We build linear axis modules for a large maker of packaging machines, who reopens our prices every year. We need an AC servo motor with a holding brake and an encoder, to drive these modules, some of them vertical.

1. Volume is 20,000 a year. This is a middle-priced product: cost counts in every yearly round, but failures in the field cost us more. Bought items should be catalogue types.
2. Rating: 230 V drive, 440 W, 1.3 N m continuous, 3.05 N m peak, 6000 rpm top speed, running smoothly at low speed.
3. Mounting: 60 mm square frame, pilot 50 h7, four M5 socket screws on a 70 mm circle, fitted from the motor's side. Our recess is 4 mm deep, then a clear bore of 30 mm.
4. Shaft end: 12 h6, ending 30 mm from the mounting face, with a 4 x 4 mm key. It carries 196 N radially at the middle of the key and 78 N axially toward the motor.
5. Room: at most 150 mm behind the mounting face. Cable outlets are all on one side, face the mounting plate and stand out at most 15 mm. At most 2.2 kg with leads.
6. With power off, the motor must hold 1.3 N m. The drive supplies 24 V, plus or minus 10%, to free it.
7. Feedback: 2000 lines, index and commutation signals, on 5 V. The encoder must be replaceable without disturbing the bearings.
8. Body and cable outlets to IP65, at 0 to 40 °C. The shaft end runs in a dry box, but a standard shaft seal must be easy to add.
9. Leads of at least 0.75 m, ending in circular plastic connectors that fit our extensions: shell 13 with 9 ways, and shell 17 with 28 ways.
10. We expect a motor maker with winding, machining and assembly in house, and the usual suppliers of castings, forgings, extrusions, sheet metal, mouldings, rubber, circuit boards, grinding and coatings.

The designer's answer:

**What the ratings ask**

At 6000 rpm, 440 W is 440 / 628 = 0.70 N m. The full 1.3 N m is therefore continuous only up to about 3200 rpm, and heat at low speed sizes the winding.

The radial load acts 22.5 mm in front of the mounting face. With bearing centres 5 and 108 mm behind it, the rear bearing carries 196 x 27.5 / 103 = 52 N and the front one 248 N. Bending is worst where the 12 mm shaft end meets its 14 mm land: 196 N x 15 mm over 170 mm³ is 17 MPa. Trebled for the sharp corner, and with the peak torque's 9 MPa of shear trebled too, that makes about 70 MPa, against a fatigue limit of some 250 for C45. The loads are mild, so fits and assembly set the shaft's diameters.

**Where the brake and encoder go**

From the front the order is bearing, rotor, brake, rear bearing, encoder. The brake could sit behind the rear bearing, where it would be easier to reach. But then it shares a space with the encoder's glass disc, and it sheds lining dust. In front of the rear wall, that wall and a shielded bearing keep the two apart. The encoder also comes off with only the end cap and its cable hood removed, as the buyer asks.

**A body in four pieces**

One deep casting would save two joints, but the stator needs a parallel bore and a casting needs draft. So the middle is a length of 6063-T6 extrusion, sawn, faced and bored. The front flange, rear housing and cap are A380 die castings, machined only at seats, joints and holes. At 20,000 a year the dies are worth having, and the complicated shapes come out of them nearly finished.

Four M3 x 70 screws run from lugs on the rear housing through the extrusion into the flange, with 8.2 mm of thread engaged. Radius 5 reliefs along the corners leave 0.75 mm round an 8.5 mm M5 screw head.

The stack is 0.09 mm larger than its bore. At 100 °C the aluminium gives up 56 x 11e-6 x 80 = 0.05 mm of that, and the rest still grips: each 0.01 mm holds over 20 N m.

**Torque from a 56 mm stator**

Twelve teeth and eight poles allow one short coil on each tooth. A distributed winding would have overlapping heads and need more length. A divided core would take more copper, but adds joints to the magnetic circuit. I keep whole laminations, 84 of 0.5 mm, and leave a 1.6 mm lane between coils for the winding needle.

The rotor carries N45SH magnets under a 0.2 mm glass wrap, with 0.4 mm of radial clearance. At 1.3 N m the mean shear stress in the gap is 2T / (πD²L) = 18 kPa, which is modest.

Each phase has 160 turns. With an estimated 0.25 mWb a tooth, torque is 1.5 x 4 x 160 x 0.00025 = 0.24 N m per ampere of crest current. So 5.5 A gives 1.3 N m. A peak of 15.5 A would give 3.7 N m without saturation, which leaves a margin over 3.05. At 6000 rpm the back voltage between phases is about 174 V crest, well under the 325 V of a rectified 230 V supply.

Cogging repeats every 15 degrees. Two magnet rows set 7.5 degrees apart cancel its main part. One lamination serves both: its poles stand half the offset from its key tab, and the second pack is turned over.

A magnet of 3.7 g pulls outward with about 21 N at top speed. Eight of them load the wrap to about 6 MPa.

**Holding a vertical axis**

A permanent-magnet brake would have no backlash. But its coil must cancel the magnet within a band of current, which is awkward with a supply that varies by 10% and a coil that heats up. I choose a spring-applied brake.

Six springs of 23 N press a lined disc at 18 mm mean radius: 138 x 2 x 0.018 x 0.45 = 2.2 N m. It still holds 1.3 N m if friction falls to 0.27. The coil takes 9.6 W. Its estimated pull, hot and at 21.6 V, is 230 N across the new 0.2 mm gap and 154 N at the wear limit of 0.28 mm, against the springs' 138 N.

The disc floats on a splined hub of stainless 303, which isn't magnetic and so doesn't lead flux round the gap. The price is about 0.7 degrees of backlash while holding.

**Bearings and the encoder's gap**

A 6002 in front is fixed between a shoulder and a retaining ring, with a shim picked to leave under 0.05 mm. Its 248 N is small against a static rating of 2.85 kN. With 89 N of preload it equals 308 N, for which the dynamic rating of 5.85 kN gives 19,000 h at a constant 6000 rpm. A 6000 behind floats against a wave washer, so the aluminium body can outgrow the shaft when hot.

Top speed gives 100 x 2000 = 200 kHz, and the detector is good for 400 kHz. The disc runs 0.4 mm from it, to keep the lines' shadow sharp. The 78 N thrust pushes the disc toward the detector. The preload is at most 89 N (111 N/mm x 0.8 mm), and bearing play takes some of it, so the shaft may move. I estimate 0.2 mm at most, which leaves half the gap. Heat widens it by about 0.1 mm.

**Bringing wires out through a sealed wall**

Connectors on the body would stand out too far, so both leads leave through low moulded hoods. Under each hood one FKM grommet is gasket, cable seal and edge guard in the window. Ribs in the hood catch a ferrule crimped on the jacket, so a pull doesn't reach the cores.

The power hood lies across the seam between stator housing and rear housing. Its screws must go into the rear housing. The extrusion is only 3.6 mm thick at their spacing, and the blind holes are 4.2 mm deep. The hood is thus held at one end only. To keep its nose down, the gasket is squeezed on a land just 0.8 mm wide.

No core is spliced. The phases plug into a ring-shaped board that joins the twelve coils, the brake has its own plug, and the earth has a lug. O-rings seal the three body joints.

**What must be pressed before what**

The brake hub has 0.03 mm of interference and needs an estimated 5.5 kN. It goes on the bare rotor, before any bearing could be damaged. It is 24 mm across and the board's bore is 26, so the stator passes over it.

1. Fit the front bearing in the flange, press in the rotor and guide the stator over it.
2. Slide on the rear housing with the brake energised, so that its disc can float onto the hub, and tighten the long screws.
3. Press on the rear bearing by its inner ring, with the shaft end on the anvil.
4. Connect the phases, mount and align the encoder, then fit cap and hoods.

For service, a nose on the brake draws the rear bearing off by its inner ring along with the rear housing.

**Check against the brief**

- Volume and price: processes suit 20,000 a year; not costed. Catalogue types: partly missed, since the magnets, code disc and brake coil, among others, are made to order. Will you accept these to drawings that a second supplier can also quote on, or should we redesign the rotor, encoder and brake round catalogue ones, at the cost of new calculations and perhaps of length?
- 1.3 and 3.05 N m, 440 W: the calculated currents give both torques, but heating at 40 °C, saturation at the peak and smoothness are to be tested. The winding loses 49 W cold and about 70 W at 130 °C, whose way to the flange must be worked out first.
- 6000 rpm: not fully shown. To the 174 V, against 325 V, the winding's inductive drop at 2.9 A must be added.
- Mounting and shaft end: met. The pilot enters the 4 mm recess by 3 mm, and the seal boss is 27 mm across in the 30 mm bore.
- Shaft loads: met, at about 70 MPa against 250 in the shaft and 248 N on the front bearing.
- Length: met, 132.5 mm of 150. Outlets: met, 13 mm of 15.
- Mass: 1.9 kg estimated against 2.2, to be weighed.
- Holding: 2.2 N m calculated; torque and release at 21.6 V to be tested.
- Feedback and encoder access: met in layout; signals to be tested at full end float.
- IP65: to be tested. The shaft seal isn't fitted, but its 24 mm seat is ready.
- Leads: met, over 0.8 m each, with the connectors asked for.

The weak spots are my own trades, still open. The hoods are held at one end: whether gasket or lead can lift their noses must be worked out. The feedback lead must bend round the power hood on its way forward, within 39.5 mm, which its cable must allow. The winding has no temperature sensor, so the drive must guard against overload. Does yours? If not, a sensor must go into the winding, on two free ways of the power connector. The encoder's board plug is good for only 105 °C, so the cap's inside temperature needs measuring first.

design.py (build123d, millimetres) builds the pieces and their assembly, and ends with product, the parts list, where each made piece names the folder of its shop programs. Its other words: bodies: what moves as one, the first standing still; joins: how the copies of a body hold; joints: a tree, each at 0 in the pose drawn; after: joints that move first; stops: copies that meet at the end of a range; springs: their two ends; cables: drawn only; order: each copy with the way it comes from, and how far; show: about six seconds of the product at work; stands: false if it is held, hung or bolted down; mounted: what a wall, door or bench holds; in_place: wound, tied or threaded where it sits; yearly: how many are made in a year; spec: the ratings, loads, sizes and flows of such a product; drives: what moves each axis. Part 1 of 2:

FILE: design.py
"""AC servo motor, 60 mm flange, 1.3 N m at 230 V, with a holding brake and a 2000-line encoder."""

from functools import cache
from math import acos, cos, degrees, radians, sin, tan
from types import SimpleNamespace as Sizes

from build123d import *


def polar(r, angle):
    return r * cos(radians(angle)), r * sin(radians(angle))


def turned(point, angle):
    x, y, _ = Vector(point).rotate(Axis.Z, angle)
    return x, y


# Pieces are drawn along z, which runs from the mounting face to the rear; y is up. A name that ends in _AT is a station on z.
AXIS_HEIGHT = 43
SLIP, BEARING_FIT, HUB_FIT, STACK_FIT = 0.04, 0.01, 0.03, 0.06  # play of spigots, then interferences, on the diameter
DOWEL_FIT, DOWEL_PLAY = 0.02, 0.03  # their holes are reamed so much under or over
SHRINK_FIT = 0.09  # stator in housing; the aluminium gives up 0.05 of it at 100 C
LEAD_IN, EDGE_BREAK = 0.4, 0.1
M2, M2_5, M3 = 2, 2.5, 3
PITCH = {M2: 0.4, M2_5: 0.45, M3: 0.5}
CLEAR = {M2: 2.4, M2_5: 2.9, M3: 3.4}

# Mounting face: 60 mm metric servo flange, pilot 50 h7, four M5 on a 70 circle
FRAME, CORNER_D, BOLT_CIRCLE, BOLT_HOLE = 60, 80, 70, 5.5
PILOT_D, PILOT_H, PLATE_T, CORNER_R = 50, 3, 6, 3
BOSS_D, BOSS_H, SEAL_D, SEAL_DEPTH, SHAFT_HOLE = 27, 7, 24, 5.5, 22  # seat for an optional 14 x 24 x 5 shaft seal

# Body
HOUSING_AT, REAR_AT, CAP_AT, END_AT = 12, 68, 110.5, 132.5
HOUSING_L, REAR_L, CAP_L = REAR_AT - HOUSING_AT, CAP_AT - REAR_AT, END_AT - CAP_AT
RELIEF_R, EDGE_R = 5, 1.5
RELIEF = BOLT_CIRCLE / 2 * cos(radians(45)) - RELIEF_R
TIE_X, TIE_Y, TIE_HOLE, TIE_GROOVE_R, TIE_L, TIE_TAP, LUG_T = 16.5, 26.5, 3.5, 3.1, 70, 9, 5
LOCK_WASHER_D, LOCK_WASHER_T = 5.2, 0.8  # captive under the heads of the tie and earth screws
FLANGE_DRAFT, REAR_DRAFT, CAP_DRAFT, ROOM_DRAFT, CORE_DRAFT = 1, 0.7, 1.5, 1.4, 3
FRONT_REGISTER, STATOR_D, CAP_REGISTER, SPIGOT_L, ROOM_D = 55.5, 56, 53, 3.5, 52.3
CORD, GROOVE_FROM, GROOVE_W, GROOVE_DEPTH, BODY_SEAL_D, CAP_SEAL_D = 1, 0.7, 1.5, 0.8, 54, 51  # O-rings
CAP_D, CAP_WALL, CAP_EDGE_R, EAR_T, EAR_X, EAR_Y = 57, 2, 1, 4, 26.7, 16.5
PAD_W, PAD_Y, PAD_STOCK = 27.4, 29, 0.8
CAP_ROOM_D, CAP_ROOM_DRAFT, EAR_TAP = 52, 2.2, 7

# Bearings and their seats
FRONT_BEARING = Sizes(bore=15, d=32, w=9, split=20.4, at=0.5)  # 6002, fixed
REAR_BEARING = Sizes(bore=10, d=26, w=8, split=15.1, at=104)  # 6000, floating; it goes in from the encoder's side
WAVE = Sizes(d=25.6, bore=20.6, t=0.4, room=0.8, squeeze=0.8, waves=3)  # 111 N/mm
FRONT_SHIM = Sizes(d=31.9, bore=22, t=0.1)  # DIN 988, picked to leave the outer ring under 0.05 of end play
REAR_SHIM = Sizes(d=25.9, bore=19, t=0.5)  # DIN 988, between wave washer and circlip
COLLAR_AT, REAR_SHIM_AT = FRONT_BEARING.at + FRONT_BEARING.w, REAR_BEARING.at + REAR_BEARING.w + WAVE.room
RETAINER_T, RETAINER_GROOVE = 1.2, 1.3  # DIN 472, 32 x 1.2 and 26 x 1.2
FRONT_RETAINER = Sizes(at=COLLAR_AT + FRONT_SHIM.t, groove_d=33.7, bore=28, gap=7, eye_d=5, eye_angle=22, hole=2.5)
REAR_RETAINER = Sizes(at=REAR_SHIM_AT + REAR_SHIM.t, groove_d=27.2, bore=22, gap=5.5, eye_d=4, eye_angle=22, hole=2)
FRONT_HUB_D, FRONT_HUB_AT, POCKET_AT, RIB_T, RIB_AT = 38.5, 12.2, 2.5, 3, 10
REAR_HUB_D, WALL_AT, WALL_R, DECK_D, DECK_AT = 31, 111.5, 3, 51, 116
CAST_STOCK, CAST_R, ROOT_R = 0.5, 1, 0.6

# Stator
TEETH, SHEET_T, SHEETS, STACK_AT = 12, 0.5, 84, 19
STACK_L, TOOTH_PITCH = SHEETS * SHEET_T, 360 / TEETH
STACK_MIDDLE_AT = STACK_AT + STACK_L / 2
STATOR_BORE, TOOTH_W, SLOT_MOUTH, SHOE_R, SLOT_FROM, YOKE_R, SLOT_R = 33.2, 3.8, 2, 17.4, 17.9, 25.3, 0.3
PEG_R, PEG_HOLE, PEG_D, PEG_H, PEGS = 25.9, 1.6, 1.5, 2, 3
STATOR_PIN = Sizes(at=60, d=2, l=3, play=0.1)  # under the power hood; the notch in the stack's rim runs on it
LINER_T, OVERHANG = 0.18, 2.5  # liners and wedges stand so far out of the stack, right through the end insulators
LINER_PLAY = 0.2  # at each end, to the floor of the insulator's rebate
WEDGE = Sizes(r=18, w=4.4, t=0.3)
INSULATOR = Sizes(d=53.6, bore=33.4, t=2, h=5.7, wall=0.9, wall_d=51.9, tab_r=17.45, tab_t=1, tab_w=4.8, draft=0.5)
COIL = Sizes(inner=18.15, outer=25, lane=1.6, head=2.8, turns=40, wire=0.6, tail_r=23, tail_h=7.9)  # lane: left between two coils for the needle
TAIL_ANGLE = TOOTH_PITCH / 4
RING_D, RING_BORE, BOARD_T, TAIL_HOLE = 50, 26, 1.6, 0.9
RING_AT = STACK_AT + STACK_L + INSULATOR.h
PHASE_HEADER = Sizes(y=-22, w=12.6, l=8.5, h=4.4, foot=0.8, pitch=3, pin=0.64, tip=0.7, tail=4.4, stagger=3.3, hole=1.1)  # y: its mouth, under the power hood's window and behind the lands of the coils' tails
PHASE_PLUG = Sizes(w=9.8, h=4, l=8, r=0.8, nose=(8.8, 3), depth=3.5, contact=1.8, sunk=2, latch_w=3, latch_t=0.6, catch=0.5, catch_l=0.7, play=0.1)
PHASE_PINS = [(side * PHASE_HEADER.pitch, PHASE_HEADER.y + PHASE_HEADER.tail + abs(side) * PHASE_HEADER.stagger) for side in (-1, 0, 1)]
PHASE_PLUG_AT = RING_AT + BOARD_T + PHASE_HEADER.foot + PHASE_HEADER.h / 2

# Rotor
POLES, ROWS, SKEW = 8, 2, 7.5
CORE_D, CORE_BORE, CORE_RIB_W, CORE_RIB_H = 26, 16, 0.9, 0.6
CORE_KEY = Sizes(w=2.5, floor=7.2, play=0.1)  # the shaft's groove for the tab of the rotor's sheets
MAGNET_T, MAGNET_EDGE, MAGNET_ARC, BOND, WRAP_T = 3, 1.2, 40, 0.05, 0.2
BALANCE = Sizes(d=30, t=1.5, holes=8, hole=2.5, r=11.5)

# Brake
BRAKE = Sizes(at=83, d=49, l=20, bore=13, flat=21, screw_r=22, screw_tap=5, mount_r=21.5, mount_tap=7)
NOSE_D, NOSE_H = 15, 0.5  # as the rear housing is drawn off, this takes the rear bearing along by its inner ring
BRAKE_ANGLES = (90, 210, 330)
BRAKE_SCREWS = [polar(BRAKE.screw_r, angle) for angle in BRAKE_ANGLES]
BRAKE_MOUNTS = [polar(BRAKE.mount_r, angle) for angle in (90, 225, 315)]
BRAKE_DOWELS = [polar(BRAKE.mount_r, angle) for angle in (30, 150)]
DOWEL = Sizes(d=2.5, l=8, depth=5, drill=2.3, drill_depth=6)
BRAKE_SEAT_AT = BRAKE.at + BRAKE.l
INNER_BOSS_D, BRAKE_SEAT_D, HEAD_POCKET_D, BRAKE_SCREW_AT = 12.6, 49.6, 5.2, 107
POCKET = Sizes(bore=24, d=38, depth=16, slot=7)
BOBBIN = Sizes(h=15.7, t=0.5, play=0.05, tape=0.25)
BRAKE_PLUG = Sizes(y=-22.9, w=5.6, h=3.2, l=4, nose=(4.6, 2.2), pitch=2)
SPRING = Sizes(d=3.6, wire=0.6, coils=10, free=14.7, fitted=10, hole=3.8, r=21.75, spread=20)
SPRING_PLACES = [polar(SPRING.r, angle + side * SPRING.spread) for angle in BRAKE_ANGLES for side in (-1, 1)]
AIR_GAP, ARMATURE_T, LINED_T, DISC_T, FIXED_T = 0.2, 2.8, 3.5, 1, 1.8
SPACER_D, SPACER_BORE, GUIDE_W, GUIDE_END = 4, 2.7, 4.1, 0.2
SPACER_L = AIR_GAP + ARMATURE_T + LINED_T  # spacer, armature and lined disc are each finished within 0.01
SPACER_AT, ARMATURE_AT = BRAKE.at - SPACER_L, BRAKE.at - AIR_GAP - ARMATURE_T
LINING_D, LINING_BORE, LINING_T = 39.4, 32.4, (LINED_T - DISC_T) / 2
DISC_D, DISC_NOTCHES, DISC_NOTCH_D = 36.6, 12, 2.4
ARMATURE_BORE, FIXED_D, FIXED_BORE, FIXED_FLAT = 14, 50.8, 26, 20  # the fixed plate's flat also clears the phase plug's latch
SPLINE = Sizes(module=1, teeth=22, angle=20, play=0.04, inner_tip=10.4, inner_root=12.2, lead_r=10, lead_l=1.2)
BRAKE_HUB_AT, BRAKE_HUB_L, BRAKE_HUB_BORE, BRAKE_KEY_L = 71, 8.5, 12, 8
EARTH = Sizes(x=0, y=-19, at=108, lug_t=0.8, eye_d=5.6, hole=3.2, barrel_d=3, barrel_l=4.5, reach=5.5, angle=325, screw_l=6)

# Encoder
BASE = Sizes(d=48, t=1.5, h=8.2, pilot_h=1.4, screw_r=21, swing=10, gap=14, post_d=5, post_hole=1.9, draft=1)
POSTS = [polar(BASE.screw_r, angle) for angle in (45, 225)]
BOARD_PEG = Sizes(d=2, h=3, post_d=4, hole=2.05)
BOARD_PEGS = [polar(BASE.screw_r, angle) for angle in (130, 315)]  # uneven, so that the board fits one way only
TRACK_R, OPTICS_ANGLE = 14.5, 90
EMITTER = Sizes(d=4.6, h=3.3, socket_h=2.5, socket_t=1, reach=6, arm=(3.3, 1.5), block=(2.5, 5, 6.2), pin=0.5, pin_h=9.3, pitch=2.54)
EMITTER_PINS = [turned((TRACK_R + EMITTER.reach, side * EMITTER.pitch / 2), OPTICS_ANGLE) for side in (1, -1)]
PIN_SOCKET = Sizes(d=1.4, l=3, mouth=1.2, rim_d=1.9, rim_t=0.4, hole=1.5)
DETECTOR = Sizes(w=5, h=0.9, gap=0.4)  # set at assembly, so close that the lines cast a sharp shadow; the shaft's end float comes off the gap
ENCODER_BOARD_AT, BOARD_BORE, BOARD_HOLE, DRIVER_D = DECK_AT + BASE.h, 14, 2.4, 5.6
CODE_DISC = Sizes(d=33.2, t=1)
CODE_DISC_AT = ENCODER_BOARD_AT - DETECTOR.h - DETECTOR.gap - CODE_DISC.t
CODE_HUB = Sizes(bore=6, flange_d=20, flange_t=2, d=13, l=9.5, screw_z=7, flat=0.5, flat_l=5, screw_l=4, room=0.4)  # room: to the shaft's shoulder, for setting the gap
CODE_HUB_AT = CODE_DISC_AT - CODE_HUB.flange_t
HEADER = Sizes(w=17, l=5.3, h=3, wall=0.5, y=-17.5, plug_l=5, plug_in=3)  # Molex Pico-Clasp, 15 ways

# Shaft: end 12 h6 x 30, keys 4 x 4 to DIN 6885
SHAFT_D, TIP_AT, LAND_D, LAND_AT = 12, -30, 14, -7.5
CORE_SEAT_END_AT, TAIL_AT = STACK_AT + STACK_L + BALANCE.t + 1, CODE_HUB_AT + CODE_HUB.l
KEY, KEY_L, KEYWAY_L, KEYWAY_DEPTH, HUB_KEYWAY_DEPTH, KEY_ANGLE = 4, 15, 18, 2.5, 1.8, 180
KEYWAY_W = KEY - 0.03  # 4 P9, tight on the output key
CENTRE_D = 2.5  # 60 degree centre holes
SHAFT_STEPS = [  # diameter, and the station where it ends
    (SHAFT_D, LAND_AT),
    (LAND_D, 0),
    (FRONT_BEARING.bore + BEARING_FIT, COLLAR_AT),
    (19, STACK_AT - BALANCE.t),
    (CORE_BORE + STACK_FIT, CORE_SEAT_END_AT),
    (14, BRAKE_HUB_AT),
    (BRAKE_HUB_BORE + HUB_FIT, BRAKE_HUB_AT + BRAKE_HUB_L + 0.5),
    (11.9, REAR_BEARING.at),
    (REAR_BEARING.bore + BEARING_FIT, REAR_SHIM_AT),
    (9.4, CODE_HUB_AT - CODE_HUB.room),
    (CODE_HUB.bore - SLIP / 2, TAIL_AT),
]

# Hoods: x runs from their screws toward the shaft end, z away from the motor
POWER_HOOD = Sizes(at=74, face=FRAME / 2, front=16, back=3.5, w=24.6, nose_w=24.6, shoulder=8, h=13, screw_y=9.4, cable=7.4, cable_z=6, window=(10.6, 7.2), window_at=72.6, window_r=1.1, depth=5.5, bush=4.5, slope=REAR_DRAFT)
FEEDBACK_HOOD = Sizes(at=128.5, face=PAD_Y, front=11.5, back=3, w=26, nose_w=15, shoulder=4.5, h=10, screw_y=10.2, cable=6.4, cable_z=4.3, window=(13, 7.4), window_at=126, window_r=2.2, depth=8, bush=4, slope=0)
HOOD_WALL, HOOD_FOOT, HOOD_DRAFT, HOOD_NOTCH = 1.5, 2.5, 2, 2.5
HOOD_R, HOOD_TOP_R, HOOD_INNER_R, MOULD_R = 1.2, 0.6, 0.6, 0.4
BUSH_T, HOOD_TAP, FOOT_PLAY = 0.9, 3.4, 0.3
RELIEF_RIB = Sizes(at=(3.7, 8.1), t=1, draft=1, bite=0.4, jacket=8.7)  # from the hood's front; both ribs grip the jacket
FERRULE = Sizes(at=sum(RELIEF_RIB.at) / 2, l=3, wall=0.7)  # crimped on the jacket and caught between the ribs
GASKET_T, GASKET_FITTED, GROMMET_WALL, GROMMET_L, GROMMET_SQUEEZE, GROMMET_SETBACK = 1.6, 1.2, 1.25, 3, 0.37, 0.4
GASKET_LAND, GASKET_WEB = 0.8, 1  # only a narrow land is squeezed, so that the hood's nose stays down
PHASE_WIRE, BRAKE_WIRE, SIGNAL_WIRE = 1.5, 1, 0.8  # over the insulation

# Connectors: AMP circular plastic, shell sizes 13 and 17; z runs from the mouth to the cable
POWER_PLUG = Sizes(
    d=20.5, bore=16.5, thread_l=6, flange=23.5, corner_d=28, stub_d=17, extender=14, body_d=19.5, neck_d=17.5, shell_l=33, ring_d=24,
    cable=POWER_HOOD.cable, pin=1.6, pitch=(3.8, 3.8), rows=(3, 3, 3), filled=(1, 2, 3, 5, 7, 9),
    mouth=(-16, -46, 26), heading=178, rise=6, roll=25, clamp_roll=35,
)
FEEDBACK_PLUG = Sizes(
    d=27, bore=22, thread_l=10, flange=30, corner_d=33, stub_d=22, extender=0, body_d=24.5, neck_d=20.5, shell_l=31, ring_d=26,
    cable=FEEDBACK_HOOD.cable, pin=1, pitch=(2.9, 2.6), rows=(3, 5, 6, 6, 5, 3), filled=(*range(9, 21), 22, 23, 24),
    mouth=(-36, -96, 22), heading=144, rise=13, roll=4, clamp_roll=178,
)
PLUG_NOSE, PLUG_FLANGE_T, PLUG_STUB, PLUG_PITCH, PLUG_THREAD, PIN_FROM, PIN_L = 11, 2.5, 7, 3.4, 0.9, 2, 18.5
PLUG_KEYS, PLUG_KEYWAY, EXTENDER_D = (90, 160, 225, 305, 20), (1, 1.6), 21.5
GRIP_L, GRIP_RIBS, GRIP_RIB, GRIP_COLLAR, CLAMP_L, CLAMP_SCREW_X, CLAMP_SEAT = 11, 8, 2, 1.5, 6, 8, 6
CLAMP_GAP, CLAMP_BRIDGE, CLAMP_EDGE_R, JACKET_IN = 0.3, 11, 0.8, 2
CLAMP_SCREWS = [(side * CLAMP_SCREW_X, CLAMP_L / 2) for side in (1, -1)]
SLEEVE_L, SLEEVE_T, SLEEVE_AT, SLEEVE_HEADING = 14, 0.5, (-108, -51, 31), 16

LABEL_L, LABEL_W, LABEL_T, LABEL_R, NAMEPLATE_AT, WARNING_AT = 27, 20, 0.1, 0.8, 41.5, 39

PAN_HEAD = {M2: (4, 1.6), 2.2: (4.2, 1.8), M2_5: (5, 2.1), M3: (5.6, 2.4)}  # ISO 7045, ISO 7049
SOCKET_HEAD = Sizes(d=4.5, h=2.5, edge_r=0.25, key=2)  # ISO 4762, M2.5
BUTTON_HEAD = Sizes(d=4.7, h=1.4, edge_r=1.2, key=1.5)  # ISO 7380, M2.5
SET_SCREW_KEY = 1.5  # ISO 4026, M3
BEARING_EDGE, BEARING_RIM, BALL_D = 0.3, 2.2, 4.76
ON_BASE = (Align.CENTER, Align.CENTER, Align.MIN)
ON_TOP = (Align.CENTER, Align.CENTER, Align.MAX)


def lean(length, angle):
    return length * tan(radians(angle))


def four(x, y):
    return [(x, y), (-x, y), (-x, -y), (x, -y)]


def near(vertices, points):
    """The vertex nearest to each point."""
    return [vertices.sort_by_distance(Vector(point))[0] for point in points]


def section(points, rounded=(), radius=0):
    """A half section of (r, z) points to revolve; the points numbered in rounded get a radius."""
    with BuildSketch(Plane.XZ) as sketch:
        Polygon(*points, align=None)
        if rounded:
            fillet(near(sketch.vertices(), [points[k] for k in rounded]), radius)
    return sketch.sketch


def annulus(d, bore, z=0):
    with BuildSketch(Plane.XY.offset(z)) as sketch:
        Circle(d / 2)
        Circle(bore / 2, mode=Mode.SUBTRACT)
    return sketch.sketch


def drafted(outline, height, angle):
    """An outline on z = 0, extruded with its sides leaning inward."""
    with BuildPart() as block:
        extrude(outline, height)
        draft(block.faces().sort_by(Axis.Z)[1:-1], Plane.XY, angle)
    return block.part


def spigot(register, root, way):
    """The outside of a spigot from its root to its tip, with the O-ring's groove."""
    r, floor = (register - SLIP) / 2, register / 2 - GROOVE_DEPTH
    steps = [(r, 0), (r, GROOVE_FROM), (floor, GROOVE_FROM), (floor, GROOVE_FROM + GROOVE_W), (r, GROOVE_FROM + GROOVE_W), (r, SPIGOT_L - LEAD_IN), (r - LEAD_IN, SPIGOT_L)]
    return [(radius, root + way * z) for radius, z in steps]


def retainer_groove(retainer):
    """The stations of a circlip's groove; the clip lies against its rear flank."""
    return retainer.at + RETAINER_T - RETAINER_GROOVE, retainer.at + RETAINER_T


def body_outline(grooved=False):
    """The square with its corner reliefs, and with or without the grooves for the tie screws."""
    half = FRAME / 2
    with BuildSketch() as sketch:
        Rectangle(FRAME, FRAME)
        with Locations(*four(RELIEF + half / 2, RELIEF + half / 2)):
            RectangleRounded(half, half, RELIEF_R, mode=Mode.SUBTRACT)
        corners = four(RELIEF, half)
        if grooved:
            x, y = TIE_X - TIE_GROOVE_R, TIE_Y - TIE_GROOVE_R
            with Locations(*four(x + half / 2, y + half / 2)):
                RectangleRounded(half, half, TIE_GROOVE_R, mode=Mode.SUBTRACT)
            corners = four(x, half) + four(RELIEF, y)
        fillet(near(sketch.vertices(), corners + four(half, RELIEF)), EDGE_R)
    return sketch.sketch


# ---------------------------------------------------------------- Housings


def flange_body():
    """The front flange as cast and turned, before its holes."""
    tip, seat, hub = HOUSING_AT + SPIGOT_L, FRONT_BEARING.d / 2, FRONT_HUB_D / 2
    pilot, boss, seal, room = PILOT_D / 2, BOSS_D / 2, SEAL_D / 2, ROOM_D / 2
    with BuildPart() as flange:
        with BuildSketch() as plate:
            Rectangle(FRAME, FRAME)
            Circle(CORNER_D / 2, mode=Mode.INTERSECT)
            fillet(plate.vertices(), CORNER_R)
        extrude(amount=PLATE_T, taper=FLANGE_DRAFT)
        add(drafted(body_outline(), HOUSING_AT, FLANGE_DRAFT))
        nose = [(0, -BOSS_H), (boss - LEAD_IN, -BOSS_H), (boss, LEAD_IN - BOSS_H), (boss, -PILOT_H), (pilot - LEAD_IN, -PILOT_H), (pilot, LEAD_IN - PILOT_H), (pilot, 0)]
        revolve(section([*nose, *spigot(FRONT_REGISTER, HOUSING_AT, 1), (0, tip)]), Axis.Z)
        seal_seat = [(0, -BOSS_H), (seal + LEAD_IN, -BOSS_H), (seal, LEAD_IN - BOSS_H), (seal, SEAL_DEPTH - BOSS_H), (SHAFT_HOLE / 2, SEAL_DEPTH - BOSS_H)]
        bearing_seat = [(SHAFT_HOLE / 2, FRONT_BEARING.at), (seat, FRONT_BEARING.at), (seat, FRONT_HUB_AT - LEAD_IN), (seat + LEAD_IN, FRONT_HUB_AT)]
        floor = [(hub + lean(FRONT_HUB_AT - POCKET_AT, CORE_DRAFT), POCKET_AT), (room - lean(tip - POCKET_AT, CORE_DRAFT), POCKET_AT)]
        revolve(section([*seal_seat, *bearing_seat, (hub, FRONT_HUB_AT), *floor, (room, tip), (0, tip)], (-3, -4), CAST_R), Axis.Z, mode=Mode.SUBTRACT)
        extrude(annulus(FRONT_RETAINER.groove_d, SEAL_D, retainer_groove(FRONT_RETAINER)[0]), RETAINER_GROOVE, mode=Mode.SUBTRACT)
        with BuildSketch(Plane.XY.offset(POCKET_AT - CAST_R)):  # ribs from hub to wall
            with PolarLocations((hub + room) / 2, 4, 45):
                Rectangle(room - hub + CAST_R, RIB_T)
        extrude(amount=RIB_AT - POCKET_AT + CAST_R, taper=CORE_DRAFT)
        fillet(flange.edges(Select.NEW), ROOT_R)
    return flange.part


def make_front_flange():
    with BuildPart() as flange:
        add(flange_body())
        with PolarLocations(BOLT_CIRCLE / 2, 4, 45):
            Hole(BOLT_HOLE / 2)
        with Locations(Plane.XY.offset(HOUSING_AT)), Locations(*four(TIE_X, TIE_Y)):
            Cylinder(M3 / 2, TIE_TAP, align=ON_TOP, mode=Mode.SUBTRACT)
            Cylinder((M3 - PITCH[M3]) / 2, TIE_TAP + 2 * PITCH[M3], align=ON_TOP, mode=Mode.SUBTRACT)
    return flange.part


def make_stator_housing():
    front, rear, shoulder = FRONT_REGISTER / 2, STATOR_D / 2, STACK_AT - HOUSING_AT
    with BuildPart() as housing:
        extrude(body_outline(), HOUSING_L)
        bore = [(front + LEAD_IN, 0), (front, LEAD_IN), (front, shoulder), (rear, shoulder), (rear, HOUSING_L - LEAD_IN), (rear + LEAD_IN, HOUSING_L)]
        revolve(section([(0, 0), *bore, (0, HOUSING_L)]), Axis.Z, mode=Mode.SUBTRACT)
        with Locations(*four(TIE_X, TIE_Y)):
            Hole(TIE_HOLE / 2)
        with BuildSketch(Plane.XZ), Locations((0, STATOR_PIN.at - HOUSING_AT)):
            Circle((STATOR_PIN.d - DOWEL_FIT) / 2)
        extrude(amount=FRAME / 2, mode=Mode.SUBTRACT)
    return housing.part


def rear_body():
    """The rear housing as cast and turned, before its holes; z = 0 is its front joint face."""
    wall, seat, deck = (station - REAR_AT for station in (WALL_AT, BRAKE_SEAT_AT, DECK_AT))
    hub, bore, cast_seat = REAR_HUB_D / 2, REAR_BEARING.d / 2, seat - CAST_STOCK
    with BuildPart() as housing:
        add(drafted(body_outline(grooved=True), REAR_L, REAR_DRAFT))
        add(drafted(body_outline(), LUG_T, REAR_DRAFT))
        revolve(section([(0, 0), *spigot(STATOR_D, 0, -1), (0, -SPIGOT_L)]), Axis.Z)
        revolve(section([(0, REAR_L), *spigot(CAP_REGISTER, REAR_L, 1), (DECK_D / 2, REAR_L + SPIGOT_L), (DECK_D / 2, deck), (0, deck)]), Axis.Z)
        floor = [(ROOM_D / 2 - lean(wall + SPIGOT_L, ROOM_DRAFT), wall), (hub + lean(wall - cast_seat, CORE_DRAFT), wall)]
        revolve(section([(0, -SPIGOT_L), (ROOM_D / 2, -SPIGOT_L), *floor, (hub, cast_seat), (0, cast_seat)], (2, 3), WALL_R), Axis.Z, mode=Mode.SUBTRACT)
        for (x, y), top in [*[(place, cast_seat) for place in BRAKE_MOUNTS + BRAKE_DOWELS], ((EARTH.x, EARTH.y), EARTH.at - REAR_AT)]:  # bosses
            with Locations((x, y, top)):
                boss = Cone(INNER_BOSS_D / 2, INNER_BOSS_D / 2 + lean(wall - top, CORE_DRAFT), wall - top, align=ON_BASE, mode=Mode.PRIVATE)
            add(boss & Solid.make_cylinder(DECK_D / 2, deck))
        brake_seat = [(0, cast_seat), (BRAKE_SEAT_D / 2, cast_seat), (BRAKE_SEAT_D / 2, seat)]
        bearing_seat = [(bore, seat), (bore, deck - LEAD_IN), (bore + LEAD_IN, deck), (0, deck)]
        revolve(section(brake_seat + bearing_seat), Axis.Z, mode=Mode.SUBTRACT)
        extrude(annulus(REAR_RETAINER.groove_d, REAR_RETAINER.bore, retainer_groove(REAR_RETAINER)[0] - REAR_AT), RETAINER_GROOVE, mode=Mode.SUBTRACT)
        depth = DECK_AT - BRAKE_SCREW_AT
        with Locations(*[(x, y, deck) for x, y in BRAKE_MOUNTS + BRAKE_DOWELS]):  # the bosses are cored; three take the heads of the brake's screws
            Cone(HEAD_POCKET_D / 2, HEAD_POCKET_D / 2 + lean(depth, CORE_DRAFT), depth, align=ON_TOP, mode=Mode.SUBTRACT)
    return housing.part


def hood_plane(hood, origin_at=0):
    """The face that a hood sits on, for a piece whose origin is at that station."""
    return Plane((0, -hood.face, hood.at - origin_at), x_dir=(0, 0, -1), z_dir=(0, -1, 0))


def window(hood, inset=0):
    with BuildSketch() as sketch, Locations((hood.at - hood.window_at, 0)):
        RectangleRounded(*(size - 2 * inset for size in reversed(hood.window)), hood.window_r - inset)
    return sketch.sketch


def outlet(hood, origin_at):
    """The window for the wires and the two blind tapped holes under a hood."""
    face = hood_plane(hood, origin_at)
    with BuildPart() as hollow:
        with BuildSketch(face):
            add(window(hood))
        extrude(amount=-hood.depth)
        with Locations(face), Locations((0, hood.screw_y), (0, -hood.screw_y)):
            Cylinder(M2 / 2, HOOD_TAP, align=ON_TOP)
            Cylinder((M2 - PITCH[M2]) / 2, HOOD_TAP + 2 * PITCH[M2], align=ON_TOP)
    return hollow.part


def make_rear_housing():
    with BuildPart() as housing:
        add(rear_body())
        with Locations(*four(TIE_X, TIE_Y)):
            Hole(CLEAR[M3] / 2)
        with Locations(*BRAKE_MOUNTS):
            Hole(CLEAR[M2_5] / 2)
        with Locations(*BRAKE_DOWELS):
            Hole((DOWEL.d + DOWEL_PLAY) / 2)
        with Locations((EARTH.x, EARTH.y)):
            Hole(M3 / 2)
        with PolarLocations(BASE.screw_r, 2):
            Hole(M2_5 / 2)
        with Locations(Plane.XY.offset(REAR_L)), Locations(*four(EAR_X, EAR_Y)):
            Cylinder(M2_5 / 2, EAR_TAP, align=ON_TOP, mode=Mode.SUBTRACT)
            Cylinder((M2_5 - PITCH[M2_5]) / 2, EAR_TAP + 3 * PITCH[M2_5], align=ON_TOP, mode=Mode.SUBTRACT)
        add(outlet(POWER_HOOD, REAR_AT), mode=Mode.SUBTRACT)
    return housing.part


def cap_body():
    """The encoder cap before its holes; z = 0 is its rim. The pad under the hood is cast with draft and milled flat."""
    shrunk, register, floor = lean(REAR_L, REAR_DRAFT), CAP_REGISTER / 2, CAP_L - CAP_WALL
    with BuildPart() as cap:
        Cone(CAP_D / 2, CAP_D / 2 - lean(CAP_L, CAP_DRAFT), CAP_L, align=ON_BASE)
        fillet(cap.edges().sort_by(Axis.Z)[-1], CAP_EDGE_R)
        with BuildSketch():
            RectangleRounded(FRAME - 2 * shrunk, 2 * (RELIEF - shrunk), EDGE_R)
        extrude(amount=EAR_T, taper=2 * CAP_DRAFT)
        with BuildSketch(), Locations((0, -PAD_Y - PAD_STOCK)):
            RectangleRounded(PAD_W, FRAME / 4, CAP_EDGE_R, align=(Align.CENTER, Align.MIN))
        extrude(amount=CAP_L, taper=CAP_DRAFT)
        step = SPIGOT_L + LEAD_IN
        room = [(CAP_ROOM_D / 2, step), (CAP_ROOM_D / 2 - lean(floor - step, CAP_ROOM_DRAFT), floor), (0, floor)]
        revolve(section([(0, 0), (register + LEAD_IN, 0), (register, LEAD_IN), (register, step), *room], (-2,), CAST_R), Axis.Z, mode=Mode.SUBTRACT)
    return cap.part


def make_encoder_cap():
    with BuildPart() as cap:
        add(cap_body())
        split(bisect_by=hood_plane(FEEDBACK_HOOD), keep=Keep.BOTTOM)
        with Locations(*four(EAR_X, EAR_Y)):
            Hole(CLEAR[M2_5] / 2)
        add(outlet(FEEDBACK_HOOD, CAP_AT), mode=Mode.SUBTRACT)
    return cap.part


def make_label():
    with BuildPart() as label:
        with BuildSketch():
            RectangleRounded(LABEL_L, LABEL_W, LABEL_R)
        extrude(amount=LABEL_T)
    return label.part


# ---------------------------------------------------------------- Cable outlets


def hood_outline(hood, notched=False, inset=0):
    """A hood in plan, with or without the notches for its screw heads."""
    side = [(hood.front, hood.nose_w / 2)] + [(hood.shoulder, hood.w / 2)] * (hood.nose_w < hood.w)
    notch = (HOOD_NOTCH, hood.screw_y - HOOD_NOTCH)
    side += [(HOOD_NOTCH, hood.w / 2), notch, (-hood.back, notch[1])] if notched else [(-hood.back, hood.w / 2)]
    corners = side + [(x, -y) for x, y in reversed(side)]
    hollow = [(x, y) for x, y in corners if (x, abs(y)) == notch]
    with BuildSketch() as sketch:
        Polygon(*corners, align=None)
        if inset:
            offset(amount=-inset, kind=Kind.INTERSECTION)
        inner = near(sketch.vertices(), hollow)
        fillet([v for v in sketch.vertices() if v not in inner], HOOD_INNER_R if inset else HOOD_R)
        if hollow:
            fillet(near(sketch.vertices(), inner), HOOD_R + inset)
    return sketch.sketch


def arch(hood, r, x, lift=0):
    """The doorway round the cable, across the hood at x; its sides have draft."""
    z = hood.cable_z - lift
    side, rise = polar(r, 2 * HOOD_DRAFT)
    foot = side + lean(z + rise, 2 * HOOD_DRAFT)
    with BuildSketch(Plane.YZ.offset(x)) as sketch:
        with BuildLine():
            Polyline((-side, z + rise), (-foot, 0), (foot, 0), (side, z + rise))
            ThreePointArc((side, z + rise), (0, z + r), (-side, z + rise))
        make_face()
    return sketch.sketch


def doorway(hood):
    """Narrower than the grommet, to squeeze it."""
    return arch(hood, hood.cable / 2 + GROMMET_WALL - GROMMET_SQUEEZE, hood.front, GASKET_FITTED)


def hood_room(hood):
    """What is hollow in a hood: the chamber, less the ribs that hold the jacket and its ferrule, and the doorway for the grommet."""
    with BuildPart() as room:
        add(drafted(hood_outline(hood, True, HOOD_WALL), hood.h - GASKET_FITTED - HOOD_WALL, HOOD_DRAFT))
        fillet(room.edges().group_by(Axis.Z)[-1], MOULD_R)
        tip, root = RELIEF_RIB.t / 2, RELIEF_RIB.t / 2 + lean(hood.h, RELIEF_RIB.draft)
        with BuildSketch(Plane.XZ), Locations(*[(hood.front - rib, 0) for rib in RELIEF_RIB.at]):
            Polygon((-tip, 0), (tip, 0), (root, hood.h), (-root, hood.h), align=None)
        extrude(amount=hood.w, both=True, mode=Mode.SUBTRACT)
        extrude(arch(hood, hood.cable / 2 - RELIEF_RIB.bite, hood.front, GASKET_FITTED), -RELIEF_RIB.jacket - RELIEF_RIB.t)
        extrude(doorway(hood), -GROMMET_L)
    return room.part


def make_hood(hood):
    with BuildPart() as shell:
        add(drafted(hood_outline(hood, True), hood.h - GASKET_FITTED, HOOD_DRAFT))
        fillet(shell.edges().group_by(Axis.Z)[-1], HOOD_TOP_R)
        add(drafted(hood_outline(hood), HOOD_FOOT, HOOD_DRAFT))
        add(hood_room(hood), mode=Mode.SUBTRACT)
        reach = HOOD_NOTCH - FOOT_PLAY
        with BuildSketch():  # feet beside the gasket: the screws clamp them, and they set its squeeze
            with Locations((reach, hood.w / 2)):
                RectangleRounded(hood.back + reach, hood.w / 2 - hood.screw_y + reach, HOOD_R, align=Align.MAX)
            mirror(about=Plane.XZ)
        extrude(amount=-GASKET_T, taper=HOOD_DRAFT)
        split(bisect_by=Plane((hood.at - REAR_AT, 0, -GASKET_FITTED), z_dir=(-lean(1, hood.slope), 0, 1)))
        with Locations((0, hood.screw_y), (0, -hood.screw_y)):
            Hole(CLEAR[M2] / 2)
    return shell.part


def cable_bore(hood, length):
    with BuildPart() as bore:
        with BuildSketch(Plane.YZ.offset(hood.front - RELIEF_RIB.jacket)), Locations((0, hood.cable_z)):
            Circle(hood.cable / 2)
        extrude(amount=length)
    return bore.part


def ferrule_d(hood):
    return hood.cable + 2 * (FERRULE.wall - RELIEF_RIB.bite)


def make_ferrule(hood):
    """As crimped into the jacket."""
    return make_tube(ferrule_d(hood), ferrule_d(hood) - 2 * FERRULE.wall, FERRULE.l)


def make_grommet(hood):
    """A gasket under the hood's rim, a bush in the window, a bed for the ferrule and a block that seals the cable, in one"""
    r, inner_end = hood.cable / 2 + GROMMET_WALL, hood.front - GROMMET_L
    bed = hood.cable_z - ferrule_d(hood) / 2
    with BuildPart() as grommet:
        extrude(hood_outline(hood, True), GASKET_T)
        extrude(Pos(0, 0, GASKET_WEB) * hood_outline(hood, True, GASKET_LAND), GASKET_T - GASKET_WEB, mode=Mode.SUBTRACT)
        with Locations((hood.front - FERRULE.at, 0)):
            Box(FERRULE.l + 2 * FOOT_PLAY, hood.cable, GASKET_T, align=ON_BASE, mode=Mode.SUBTRACT)
            Box(FERRULE.l + 2 * FOOT_PLAY, hood.cable, bed, align=ON_BASE)
        extrude(window(hood), -hood.bush, taper=HOOD_DRAFT / 2)
        extrude(window(hood, BUSH_T), hood.bush, both=True, mode=Mode.SUBTRACT)
        extrude(arch(hood, r, inner_end), GROMMET_L - GROMMET_SETBACK)
        add(cable_bore(hood, RELIEF_RIB.jacket), mode=Mode.SUBTRACT)
    return grommet.part


def make_power_hood():
    return make_hood(POWER_HOOD)


def make_feedback_hood():
    return make_hood(FEEDBACK_HOOD)


def make_power_grommet():
    """Its bush is cut away round the phase plug; the rear wall stays, where the earth and brake cores turn."""
    hood = POWER_HOOD
    with BuildPart() as grommet:
        add(make_grommet(hood))
        with Locations((hood.at - hood.window_at + BUSH_T / 2, 0)):
            Box(hood.window[1] - BUSH_T, hood.window[0], 2 * hood.bush, mode=Mode.SUBTRACT)
    return grommet.part


def make_feedback_grommet():
    return make_grommet(FEEDBACK_HOOD)


# ---------------------------------------------------------------- Stator


def slot_outline(inset=0):
    """One slot about +x, from its mouth to the yoke."""
    flank = [turned((x, TOOTH_W / 2), -TOOTH_PITCH / 2) for x in (SLOT_FROM, STATOR_D / 2)]
    side = [(STATOR_BORE / 2 - 1, -SLOT_MOUTH / 2), (SHOE_R, -SLOT_MOUTH / 2), *flank]
    with BuildSketch() as sketch:
        Polygon(*side, *[(x, -y) for x, y in reversed(side)], align=None)
        Circle(YOKE_R, mode=Mode.INTERSECT)
        fillet([v for v in sketch.vertices() if abs(v.Y) > SLOT_MOUTH], SLOT_R)
        if inset:
            offset(amount=-inset, kind=Kind.INTERSECTION)
    return sketch.sketch


def stator_notch():
    s = STATOR_PIN
    with BuildSketch() as sketch, Locations((0, s.l + s.play - FRAME / 2)):
        RectangleRounded(s.d + s.play, 3 * SHEET_T, SLOT_R / 2, align=(Align.CENTER, Align.MAX))
    return sketch.sketch


def make_stator_lamination():
    with BuildPart() as sheet:
        with BuildSketch():
            add(annulus(STATOR_D + SHRINK_FIT, STATOR_BORE))
            with PolarLocations(0, TEETH, TOOTH_PITCH / 2):
                add(slot_outline(), mode=Mode.SUBTRACT)
            with PolarLocations(PEG_R, PEGS, 90):
                Circle(PEG_HOLE / 2, mode=Mode.SUBTRACT)
            add(stator_notch(), mode=Mode.SUBTRACT)
        extrude(amount=SHEET_T)
    return sheet.part


def make_slot_liner():
    """z = 0 is the middle of the stack."""
    with BuildPart() as liner:
        with BuildSketch():
            add(slot_outline())
            add(slot_outline(LINER_T), mode=Mode.SUBTRACT)
            Rectangle(2 * SLOT_FROM, SLOT_MOUTH, mode=Mode.SUBTRACT)
        extrude(amount=STACK_L / 2 + OVERHANG, both=True)
    return liner.part


def make_slot_wedge():
    """Pushed in after winding, between the coils and the lips of the liner."""
    with BuildPart() as wedge:
        with Locations((WEDGE.r, 0)):
            Box(WEDGE.t, WEDGE.w, STACK_L + 2 * OVERHANG)
    return wedge.part


def liner_rebates():
    """The slots run on under the insulator's wall and tabs, which catch the liners' ends."""
    with BuildPart() as rebates:
        with BuildSketch(), PolarLocations(0, TEETH, TOOTH_PITCH / 2):
            add(slot_outline())
        extrude(amount=OVERHANG + LINER_PLAY)
    return rebates.part


@cache
def make_end_insulator():
    s = INSULATOR
    inner, outer, taper = s.wall_d / 2 - s.wall, s.wall_d / 2, lean(s.h - s.t, s.draft)
    with BuildPart() as insulator:
        with BuildSketch():
            add(annulus(s.d, s.bore))
            with PolarLocations(0, TEETH, TOOTH_PITCH / 2):
                add(slot_outline(), mode=Mode.SUBTRACT)
        extrude(amount=s.t)
        with BuildPart(mode=Mode.PRIVATE) as crown:  # the wire turns over its round edges
            with BuildSketch(Plane.YZ.offset(s.tab_r)), Locations((0, s.t)):
                SlotOverall(TOOTH_W - 2 * BOND, 2 * (OVERHANG - s.t))
            extrude(amount=YOKE_R - s.tab_r)
        with PolarLocations(0, TEETH):
            add(crown.part)
        revolve(section([(inner, s.t), (outer, s.t), (outer - taper, s.h), (inner + taper, s.h)]), Axis.Z)
        with BuildSketch(Plane.XY.offset(s.t)), PolarLocations(s.tab_r, TEETH):
            Rectangle(s.tab_t, s.tab_w)
        extrude(amount=s.h - s.t, taper=s.draft)
        add(liner_rebates(), mode=Mode.SUBTRACT)
        with PolarLocations(PEG_R, PEGS, 90):
            Cone(PEG_D / 2 - lean(PEG_H, CORE_DRAFT), PEG_D / 2, PEG_H, align=ON_TOP)
    return insulator.part


@cache
def make_coil():
    """The turns round the tooth on +x, drawn as one bundle with its two tails; z = 0 is the middle of the stack."""
    window = (TOOTH_W + 2 * LINER_T, STACK_L + 2 * OVERHANG)
    with BuildPart() as coil:
        for x in (COIL.inner, YOKE_R):
            half = lean(x, TOOTH_PITCH / 2) - COIL.lane / 2 / cos(radians(TOOTH_PITCH / 2))
            with BuildSketch(Plane.YZ.offset(x)):
                RectangleRounded(2 * half, window[1] + 2 * COIL.head, COIL.head)
        loft(ruled=True)
        Cylinder(COIL.outer, 2 * STACK_L, rotation=(0, 0, 180), mode=Mode.INTERSECT)
        with BuildSketch(Plane.YZ):
            Rectangle(*window)
        extrude(amount=YOKE_R, mode=Mode.SUBTRACT)
        with BuildSketch(Plane.XY.offset(window[1] / 2 + COIL.wire)):
            with Locations(polar(COIL.tail_r, TAIL_ANGLE), polar(COIL.tail_r, -TAIL_ANGLE)):
                Circle(COIL.wire / 2)
        extrude(amount=COIL.tail_h - OVERHANG - COIL.wire)
    return coil.part


def make_potting():
    """Resin drawn in under vacuum, over both coil heads and through the needle's lanes; z = 0 is the middle of the stack."""
    outer, end = INSULATOR.wall_d - 2 * INSULATOR.wall, STACK_L / 2 + OVERHANG
    inner = WEDGE.r + WEDGE.t / 2
    with BuildPart() as resin:
        with BuildSketch(Plane.XY.offset(end)):
            Circle(outer / 2)
            RegularPolygon(INSULATOR.tab_r + INSULATOR.tab_t / 2, TEETH, major_radius=False, rotation=TOOTH_PITCH / 2, mode=Mode.SUBTRACT)
        extrude(amount=INSULATOR.h - OVERHANG)
        mirror(about=Plane.XY)
        with PolarLocations((COIL.outer + inner) / 2, TEETH, TOOTH_PITCH / 2):
            Box(COIL.outer - inner, COIL.lane - BOND, 2 * end)
        coil = make_coil()
        with PolarLocations(0, TEETH):
            add(coil, mode=Mode.SUBTRACT)
    return resin.part


def make_connection_ring():
    with BuildPart() as board:
        extrude(annulus(RING_D, RING_BORE), BOARD_T)
        with PolarLocations(COIL.tail_r, 2 * TEETH, TAIL_ANGLE):
            Hole(TAIL_HOLE / 2)
        with Locations(*PHASE_PINS):
            Hole(PHASE_HEADER.hole / 2)
    return board.part


def keyed_nose(plug):
    """The part of a plug that enters its socket, in section; two cut corners key it."""
    with BuildSketch() as sketch:
        Rectangle(*plug.nose)
        chamfer(sketch.vertices().group_by(Axis.Y)[0], 2 * LEAD_IN)
    return sketch.sketch


def make_phase_pin(stagger=0):
    """Bent down to the board; the outer two reach further, which parts their lands from the middle one's by over 2.5."""
    s = PHASE_HEADER
    half, tail, end = s.pin / 2, s.tail + stagger, -s.h / 2 - s.foot - BOARD_T
    with BuildPart() as pin:
        with BuildSketch(Plane.YZ):
            Polygon((s.tip, half), (s.tip, -half), (tail - half, -half), (tail - half, end), (tail + half, end), (tail + half, half), align=None)
        extrude(amount=half, both=True)
    return pin.part


def make_phase_contact():
    """Crimped on its core at one end; the other takes the header's pin."""
    s, pin = PHASE_PLUG, PHASE_HEADER.pin
    with BuildPart() as contact:
        with BuildSketch(Plane.XZ.offset(s.l - s.sunk)):
            Circle(s.contact / 2)
        extrude(amount=s.sunk - s.l - s.depth)
        Box(pin, s.depth, pin, align=(Align.CENTER, Align.MIN, Align.CENTER), mode=Mode.SUBTRACT)
    return contact.part


def make_phase_header():
    """Its origin is the middle of its mouth, which looks toward -y; its feet lift the plug over the coils' tails."""
    s, plug = PHASE_HEADER, PHASE_PLUG
    pins = [Pos(side * s.pitch, 0) * make_phase_pin(abs(side) * s.stagger) for side in (-1, 0, 1)]
    with BuildPart() as header:
        Box(s.w, s.l, s.h, align=(Align.CENTER, Align.MIN, Align.CENTER))
        extrude(Plane.XZ * keyed_nose(plug), -plug.depth, mode=Mode.SUBTRACT)
        with Locations((0, s.l / 2, -s.h / 2)), GridLocations(s.w - s.foot, 0, 2, 1):
            Box(s.foot, s.l, s.foot, align=ON_TOP)
        add(pins, mode=Mode.SUBTRACT)
        with BuildSketch(Plane.YZ), Locations((0, s.h / 2)):
            Polygon((0, 0), (plug.catch_l, 0), (plug.catch_l, plug.catch), align=None)
        extrude(amount=plug.latch_w / 2, both=True)
    return header.part


def make_phase_plug():
    """Its latch hooks behind the catch on the header."""
    s, top = PHASE_PLUG, PHASE_HEADER.h / 2
    arm, hook = top + s.catch, s.catch_l + s.play
    with BuildPart() as plug:
        with BuildSketch(Plane.XZ):
            RectangleRounded(s.w, s.h, s.r)
        extrude(amount=s.l)
        extrude(Plane.XZ * keyed_nose(s), -s.depth)
        chamfer(plug.edges().group_by(Axis.Y)[-1], LEAD_IN)
        with Locations(Plane.XZ), GridLocations(PHASE_HEADER.pitch, 0, len(PHASE_PINS), 1):
            Hole(s.contact / 2)
        with BuildSketch(Plane.YZ):
            root = [(-s.l, arm + s.latch_t), (-s.l, s.h / 2), (s.catch_l - s.l, s.h / 2), (s.catch_l - s.l, arm)]
            Polygon(*root, (hook, arm), (hook, top + s.play), (hook + s.catch_l, arm), (hook + s.catch_l, arm + s.latch_t), align=None)
        extrude(amount=s.latch_w / 2, both=True)
    return plug.part


# ---------------------------------------------------------------- Rotor


def shaft_outline():
    """(r, z) from the tip to the tail, with a lead-in at every step."""
    radii = [0, *[d / 2 for d, _ in SHAFT_STEPS], 0]
    stations = [TIP_AT, *[z for _, z in SHAFT_STEPS]]
    points = []
    for before, after, z in zip(radii, radii[1:], stations):
        edge = LEAD_IN if abs(after - before) > 1.5 * LEAD_IN else abs(after - before)
        edge = EDGE_BREAK if z == REAR_BEARING.at else edge  # leaves the rear bearing a face to stop on
        corner = [(before, z), (after - edge, z), (after, z + edge)] if after > before else [(before, z - edge), (before - edge, z), (after, z)]
        points += dict.fromkeys((round(r, 3), round(station, 3)) for r, station in corner)
    return points[1:-1]


def make_shaft():
    centre = CENTRE_D / 2 / tan(radians(30))
    with BuildPart() as shaft:
        revolve(section([(0, TIP_AT + centre), (CENTRE_D / 2, TIP_AT), *shaft_outline(), (CENTRE_D / 2, TAIL_AT), (0, TAIL_AT - centre)]), Axis.Z)
        with BuildSketch(Plane.YZ.offset(SHAFT_D / 2 - KEYWAY_DEPTH)):
            with Locations((0, TIP_AT)):
                SlotOverall(2 * KEYWAY_L, KEYWAY_W, rotation=90)
            with Locations((0, BRAKE_HUB_AT + BRAKE_HUB_L / 2)):
                SlotOverall(BRAKE_KEY_L, KEY, rotation=90)
        extrude(amount=KEY, mode=Mode.SUBTRACT)
        with BuildSketch(Plane.YZ.offset(CORE_KEY.floor)), Locations((0, (STACK_AT + CORE_SEAT_END_AT) / 2)):
            SlotCenterToCenter(CORE_SEAT_END_AT - STACK_AT, CORE_KEY.w, rotation=90)
        extrude(amount=CORE_KEY.w, mode=Mode.SUBTRACT)
        with Locations((CODE_HUB.bore / 2 - CODE_HUB.flat, 0, TAIL_AT)):  # flat for the encoder's set screw
            Box(CODE_HUB.bore, CODE_HUB.bore, CODE_HUB.flat_l, align=(Align.MIN, Align.CENTER, Align.MAX), mode=Mode.SUBTRACT)
    return shaft.part


def make_rotor_lamination():
    """Its poles stand half the skew off its tab, so that a pack turned over gives the second row."""
    with BuildPart() as sheet:
        with BuildSketch():
            add(annulus(CORE_D, CORE_BORE))
            with PolarLocations(CORE_D / 2, POLES, 180 / POLES - SKEW / 2):
                RectangleRounded(2 * CORE_RIB_H, CORE_RIB_W, SHEET_T / 2)
            with Locations((CORE_KEY.floor + CORE_KEY.play, 0)):
                RectangleRounded(CORE_KEY.w, CORE_KEY.w - CORE_KEY.play, SHEET_T / 2, align=(Align.MIN, Align.CENTER))
        extrude(amount=SHEET_T)
    return sheet.part

def make_magnet():
    """Crowned: thick in the middle and thin at the edges."""
    inner, edge, half = CORE_D / 2 + BOND, CORE_D / 2 + MAGNET_EDGE, MAGNET_ARC / 2
    with BuildPart() as magnet:
        with BuildSketch():
            with BuildLine():
                ThreePointArc(polar(edge, -half), (CORE_D / 2 + MAGNET_T, 0), polar(edge, half))
                Line(polar(edge, half), polar(inner, half))
                ThreePointArc(polar(inner, half), (inner, 0), polar(inner, -half))
                Line(polar(inner, -half), polar(edge, -half))
            make_face()
        extrude(amount=STACK_L / ROWS)
    return magnet.part


def make_tube(d, bore, length):
    with BuildPart() as tube:
        extrude(annulus(d, bore), length)
    return tube.part


def make_magnet_wrap():
    return make_tube(CORE_D + 2 * (MAGNET_T + WRAP_T), CORE_D + 2 * MAGNET_T, STACK_L)


def make_balance_ring():
    with BuildPart() as ring:
        extrude(annulus(BALANCE.d, CORE_BORE), BALANCE.t)
        with PolarLocations(BALANCE.r, BALANCE.holes):
            Hole(BALANCE.hole / 2)
    return ring.part


# ---------------------------------------------------------------- Brake


def brake_outline(d, bore, flat=BRAKE.flat):
    """A disc with the flat that lets the earth and brake wires by."""
    with BuildSketch() as sketch:
        add(annulus(d, bore))
        with Locations((0, -flat)):
            Rectangle(d, d, align=(Align.CENTER, Align.MAX), mode=Mode.SUBTRACT)
    return sketch.sketch


def spline_flank(root, tip, play=0):
    """Three (r, angle) places on the involute of the tooth that lies about +x, from root to tip."""
    pitch = SPLINE.module * SPLINE.teeth / 2
    base = pitch * cos(radians(SPLINE.angle))
    involute = lambda r: degrees(tan(acos(base / r)) - acos(base / r))
    start = max(root, base)
    return [(r, 90 / SPLINE.teeth + degrees(play / pitch) + involute(pitch) - involute(r)) for r in (start, (start + tip) / 2, tip)]


def spline_outline(root, tip, play=0):
    flank, step = spline_flank(root, tip, play), 360 / SPLINE.teeth
    (start, foot), (_, crest) = flank[0], flank[-1]
    with BuildSketch() as sketch:
        with BuildLine():
            for middle in (k * step for k in range(SPLINE.teeth)):
                for side in (-1, 1):
                    ThreePointArc(*[polar(r, middle + side * angle) for r, angle in flank])
                    if start > root:
                        Line(polar(root, middle + side * foot), polar(start, middle + side * foot))
                CenterArc((0, 0), tip, middle - crest, 2 * crest)
                CenterArc((0, 0), root, middle + foot, step - 2 * foot)
        make_face()
    return sketch.sketch


def make_brake_body():
    rim, bore, nose = BRAKE.d / 2, BRAKE.bore / 2, NOSE_D / 2
    with BuildPart() as body:
        revolve(section([(bore, 0), (rim, 0), (rim, BRAKE.l - LEAD_IN), (rim - LEAD_IN, BRAKE.l), (nose, BRAKE.l), (nose, BRAKE.l + NOSE_H), (bore, BRAKE.l + NOSE_H)]), Axis.Z)
        split(bisect_by=Plane.XZ.offset(BRAKE.flat), keep=Keep.BOTTOM)
        with BuildSketch():
            add(annulus(POCKET.d, POCKET.bore))
            with Locations((0, -(POCKET.d + POCKET.bore) / 4)):
                Rectangle(POCKET.slot, rim, align=(Align.CENTER, Align.MAX))
        extrude(amount=POCKET.depth, mode=Mode.SUBTRACT)
        with Locations(*SPRING_PLACES):
            Cylinder(SPRING.hole / 2, SPRING.fitted - AIR_GAP, align=ON_BASE, mode=Mode.SUBTRACT)
        for places, z, depth, align in ((BRAKE_SCREWS, 0, BRAKE.screw_tap, ON_BASE), (BRAKE_MOUNTS, BRAKE.l, BRAKE.mount_tap, ON_TOP)):
            with Locations(Plane.XY.offset(z)), Locations(*places):
                Cylinder(M2_5 / 2, depth, align=align, mode=Mode.SUBTRACT)
                Cylinder((M2_5 - PITCH[M2_5]) / 2, depth + 2 * PITCH[M2_5], align=align, mode=Mode.SUBTRACT)
        with Locations(Plane.XY.offset(BRAKE.l)), Locations(*BRAKE_DOWELS):
            Cylinder((DOWEL.d - DOWEL_FIT) / 2, DOWEL.depth, align=ON_TOP, mode=Mode.SUBTRACT)
            Cylinder(DOWEL.drill / 2, DOWEL.drill_depth, align=ON_TOP, mode=Mode.SUBTRACT)
    return body.part


def make_brake_bobbin():
    """With the tape over the winding, and the socket that lies in the pocket's outlet."""
    s, plug = BOBBIN, BRAKE_PLUG
    with BuildPart() as bobbin:
        extrude(annulus(POCKET.d - 2 * s.play, POCKET.bore + 2 * s.play), s.h)
        with Locations((0, plug.y - plug.h / 2)):
            Box(plug.w, 2 * plug.h, 2 * plug.l, align=(Align.CENTER, Align.MIN, Align.MIN))
        with Locations((0, 0, s.t)):
            add(make_brake_coil(), mode=Mode.SUBTRACT)
        extrude(Pos(0, plug.y) * keyed_nose(plug), plug.l, mode=Mode.SUBTRACT)
        with Locations((0, plug.y, plug.l)), GridLocations(plug.pitch, 0, 2, 1):  # the winding's two ends run through these to the socket's pins
            Box(s.t, 2 * plug.h, s.t, align=(Align.CENTER, Align.MIN, Align.CENTER), mode=Mode.SUBTRACT)
    return bobbin.part


def make_brake_coil():
    s = BOBBIN
    return make_tube(POCKET.d - 2 * (s.play + s.tape), POCKET.bore + 2 * (s.play + s.t), s.h - 2 * s.t)


def make_brake_plug():
    s = BRAKE_PLUG
    with BuildPart() as plug:
        Box(s.w, s.h, s.l, align=ON_TOP)
        extrude(keyed_nose(s), s.l)
        chamfer(plug.edges().group_by(Axis.Z)[-1], LEAD_IN)
    return plug.part


def make_brake_spring():
    return make_tube(SPRING.d, SPRING.d - 2 * SPRING.wire, SPRING.fitted)


def make_brake_spacer():
    return make_tube(SPACER_D, SPACER_BORE, SPACER_L)


def make_brake_armature():
    with BuildPart() as armature:
        with BuildSketch() as sketch:
            add(brake_outline(BRAKE.d, ARMATURE_BORE))
            with PolarLocations(BRAKE.screw_r - GUIDE_END + GUIDE_W / 2, len(BRAKE_ANGLES), BRAKE_ANGLES[0]):
                SlotCenterToCenter(GUIDE_W, GUIDE_W, mode=Mode.SUBTRACT)
            mouths = [turned((BRAKE.d / 2, side * GUIDE_W / 2), angle) for angle in BRAKE_ANGLES for side in (1, -1)]
            fillet(near(sketch.vertices(), mouths), ARMATURE_T / 2)
        extrude(amount=ARMATURE_T)
    return armature.part


def make_brake_plate():
    with BuildPart() as plate:
        extrude(brake_outline(FIXED_D, FIXED_BORE, FIXED_FLAT), FIXED_T)
        with Locations(*BRAKE_SCREWS):
            Hole(SPACER_BORE / 2)
    return plate.part


def make_friction_disc():
    with BuildPart() as disc:
        Cylinder(DISC_D / 2, DISC_T, align=ON_BASE)
        extrude(spline_outline(SPLINE.inner_tip, SPLINE.inner_root, SPLINE.play), DISC_T, mode=Mode.SUBTRACT)
        with PolarLocations(DISC_D / 2, DISC_NOTCHES):  # they key the lining
            Hole(DISC_NOTCH_D / 2)
    return disc.part


def make_friction_lining(stock=0):
    """Both faces in one, moulded round the disc's rim; z = 0 is the disc's front face."""
    with BuildPart() as lining:
        extrude(annulus(LINING_D, LINING_BORE, -LINING_T - stock), LINED_T + 2 * stock)
        add(make_friction_disc(), mode=Mode.SUBTRACT)
    return lining.part


def make_brake_hub():
    """Not magnetic, so that no flux goes round the brake's gap. The cone on its teeth finds the disc and centres it."""
    pitch, lead = SPLINE.module * SPLINE.teeth / 2, SPLINE.lead_r
    beyond = 2 * (pitch + SPLINE.module) - lead
    with BuildPart() as hub:
        extrude(spline_outline(pitch - 1.25 * SPLINE.module, pitch + SPLINE.module), BRAKE_HUB_L)
        revolve(section([(lead, BRAKE_HUB_L), (beyond, BRAKE_HUB_L - 2 * SPLINE.lead_l), (beyond, BRAKE_HUB_L)]), Axis.Z, mode=Mode.SUBTRACT)
        Hole(BRAKE_HUB_BORE / 2)
        chamfer(hub.edges(Select.LAST).filter_by(GeomType.CIRCLE), LEAD_IN)
        Box(BRAKE_HUB_BORE / 2 + HUB_KEYWAY_DEPTH, KEY, BRAKE_HUB_L, align=(Align.MIN, Align.CENTER, Align.MIN), mode=Mode.SUBTRACT)
    return hub.part


# ---------------------------------------------------------------- Encoder


def make_encoder_base():
    s = BASE
    rim, pilot, taper = s.d / 2, REAR_BEARING.d / 2 - BOND, lean(s.h - s.t, s.draft)
    with BuildPart() as base:
        pilot_ring = [(pilot - s.t, s.t), (pilot - s.t, -s.pilot_h), (pilot - LEAD_IN / 2, -s.pilot_h), (pilot, LEAD_IN / 2 - s.pilot_h), (pilot, 0)]
        revolve(section([*pilot_ring, (rim, 0), (rim - lean(s.h, s.draft), s.h), (rim - s.t + taper, s.h), (rim - s.t, s.t)], (-1,), MOULD_R), Axis.Z)
        with BuildSketch(Plane.YZ):  # the wall is open beside the two clamping screws
            Polygon((-s.gap / 2, s.t), (s.gap / 2, s.t), (s.gap / 2 + 3 * taper, s.h), (-s.gap / 2 - 3 * taper, s.h), align=None)
        extrude(amount=rim, both=True, mode=Mode.SUBTRACT)
        with BuildSketch():
            for angle in (0, 180):
                with BuildLine(mode=Mode.PRIVATE):
                    swing = CenterArc((0, 0), s.screw_r, angle - s.swing, 2 * s.swing)
                SlotArc(swing, CLEAR[M2_5])
        extrude(amount=s.t, mode=Mode.SUBTRACT)
        with Locations(Plane.XY.offset(s.t)), Locations(*POSTS):
            Cone(s.post_d / 2 + taper, s.post_d / 2, s.h - s.t, align=ON_BASE)
            Cone(s.post_hole / 2 - taper / 2, s.post_hole / 2, s.h - s.t, align=ON_BASE, mode=Mode.SUBTRACT)
        with Locations(Plane.XY.offset(s.t)), Locations(*BOARD_PEGS):
            Cone(BOARD_PEG.post_d / 2 + taper, BOARD_PEG.post_d / 2, s.h - s.t, align=ON_BASE)
            Cylinder(BOARD_PEG.d / 2, s.h - s.t + BOARD_PEG.h, align=ON_BASE)
        chamfer(base.edges().group_by(Axis.Z)[-1], LEAD_IN)
        with BuildSketch(Plane.XY.offset(s.t)), PolarLocations(TRACK_R, 1, OPTICS_ANGLE):  # the emitter's socket; its slot clocks the arm
            Circle(EMITTER.d / 2 + BOND + EMITTER.socket_t)
            Circle(EMITTER.d / 2 + BOND, mode=Mode.SUBTRACT)
            Rectangle(EMITTER.d, EMITTER.arm[0] + 2 * BOND, align=(Align.MIN, Align.CENTER), mode=Mode.SUBTRACT)
        extrude(amount=EMITTER.socket_h)
    return base.part


def make_encoder_hub():
    s = CODE_HUB
    bore, neck = s.bore / 2, s.d / 2
    with BuildPart() as hub:
        outside = [(s.flange_d / 2, 0), (s.flange_d / 2, s.flange_t), (neck, s.flange_t), (neck, s.l - LEAD_IN), (neck - LEAD_IN, s.l)]
        revolve(section([*outside, (bore, s.l), (bore, LEAD_IN), (bore + LEAD_IN, 0)]), Axis.Z)
        with BuildSketch(Plane.YZ), Locations((0, s.screw_z)):
            Circle(M3 / 2)
        extrude(amount=neck, mode=Mode.SUBTRACT)
    return hub.part


def make_code_disc():
    return make_tube(CODE_DISC.d, CODE_HUB.d + 4 * BOND, CODE_DISC.t)
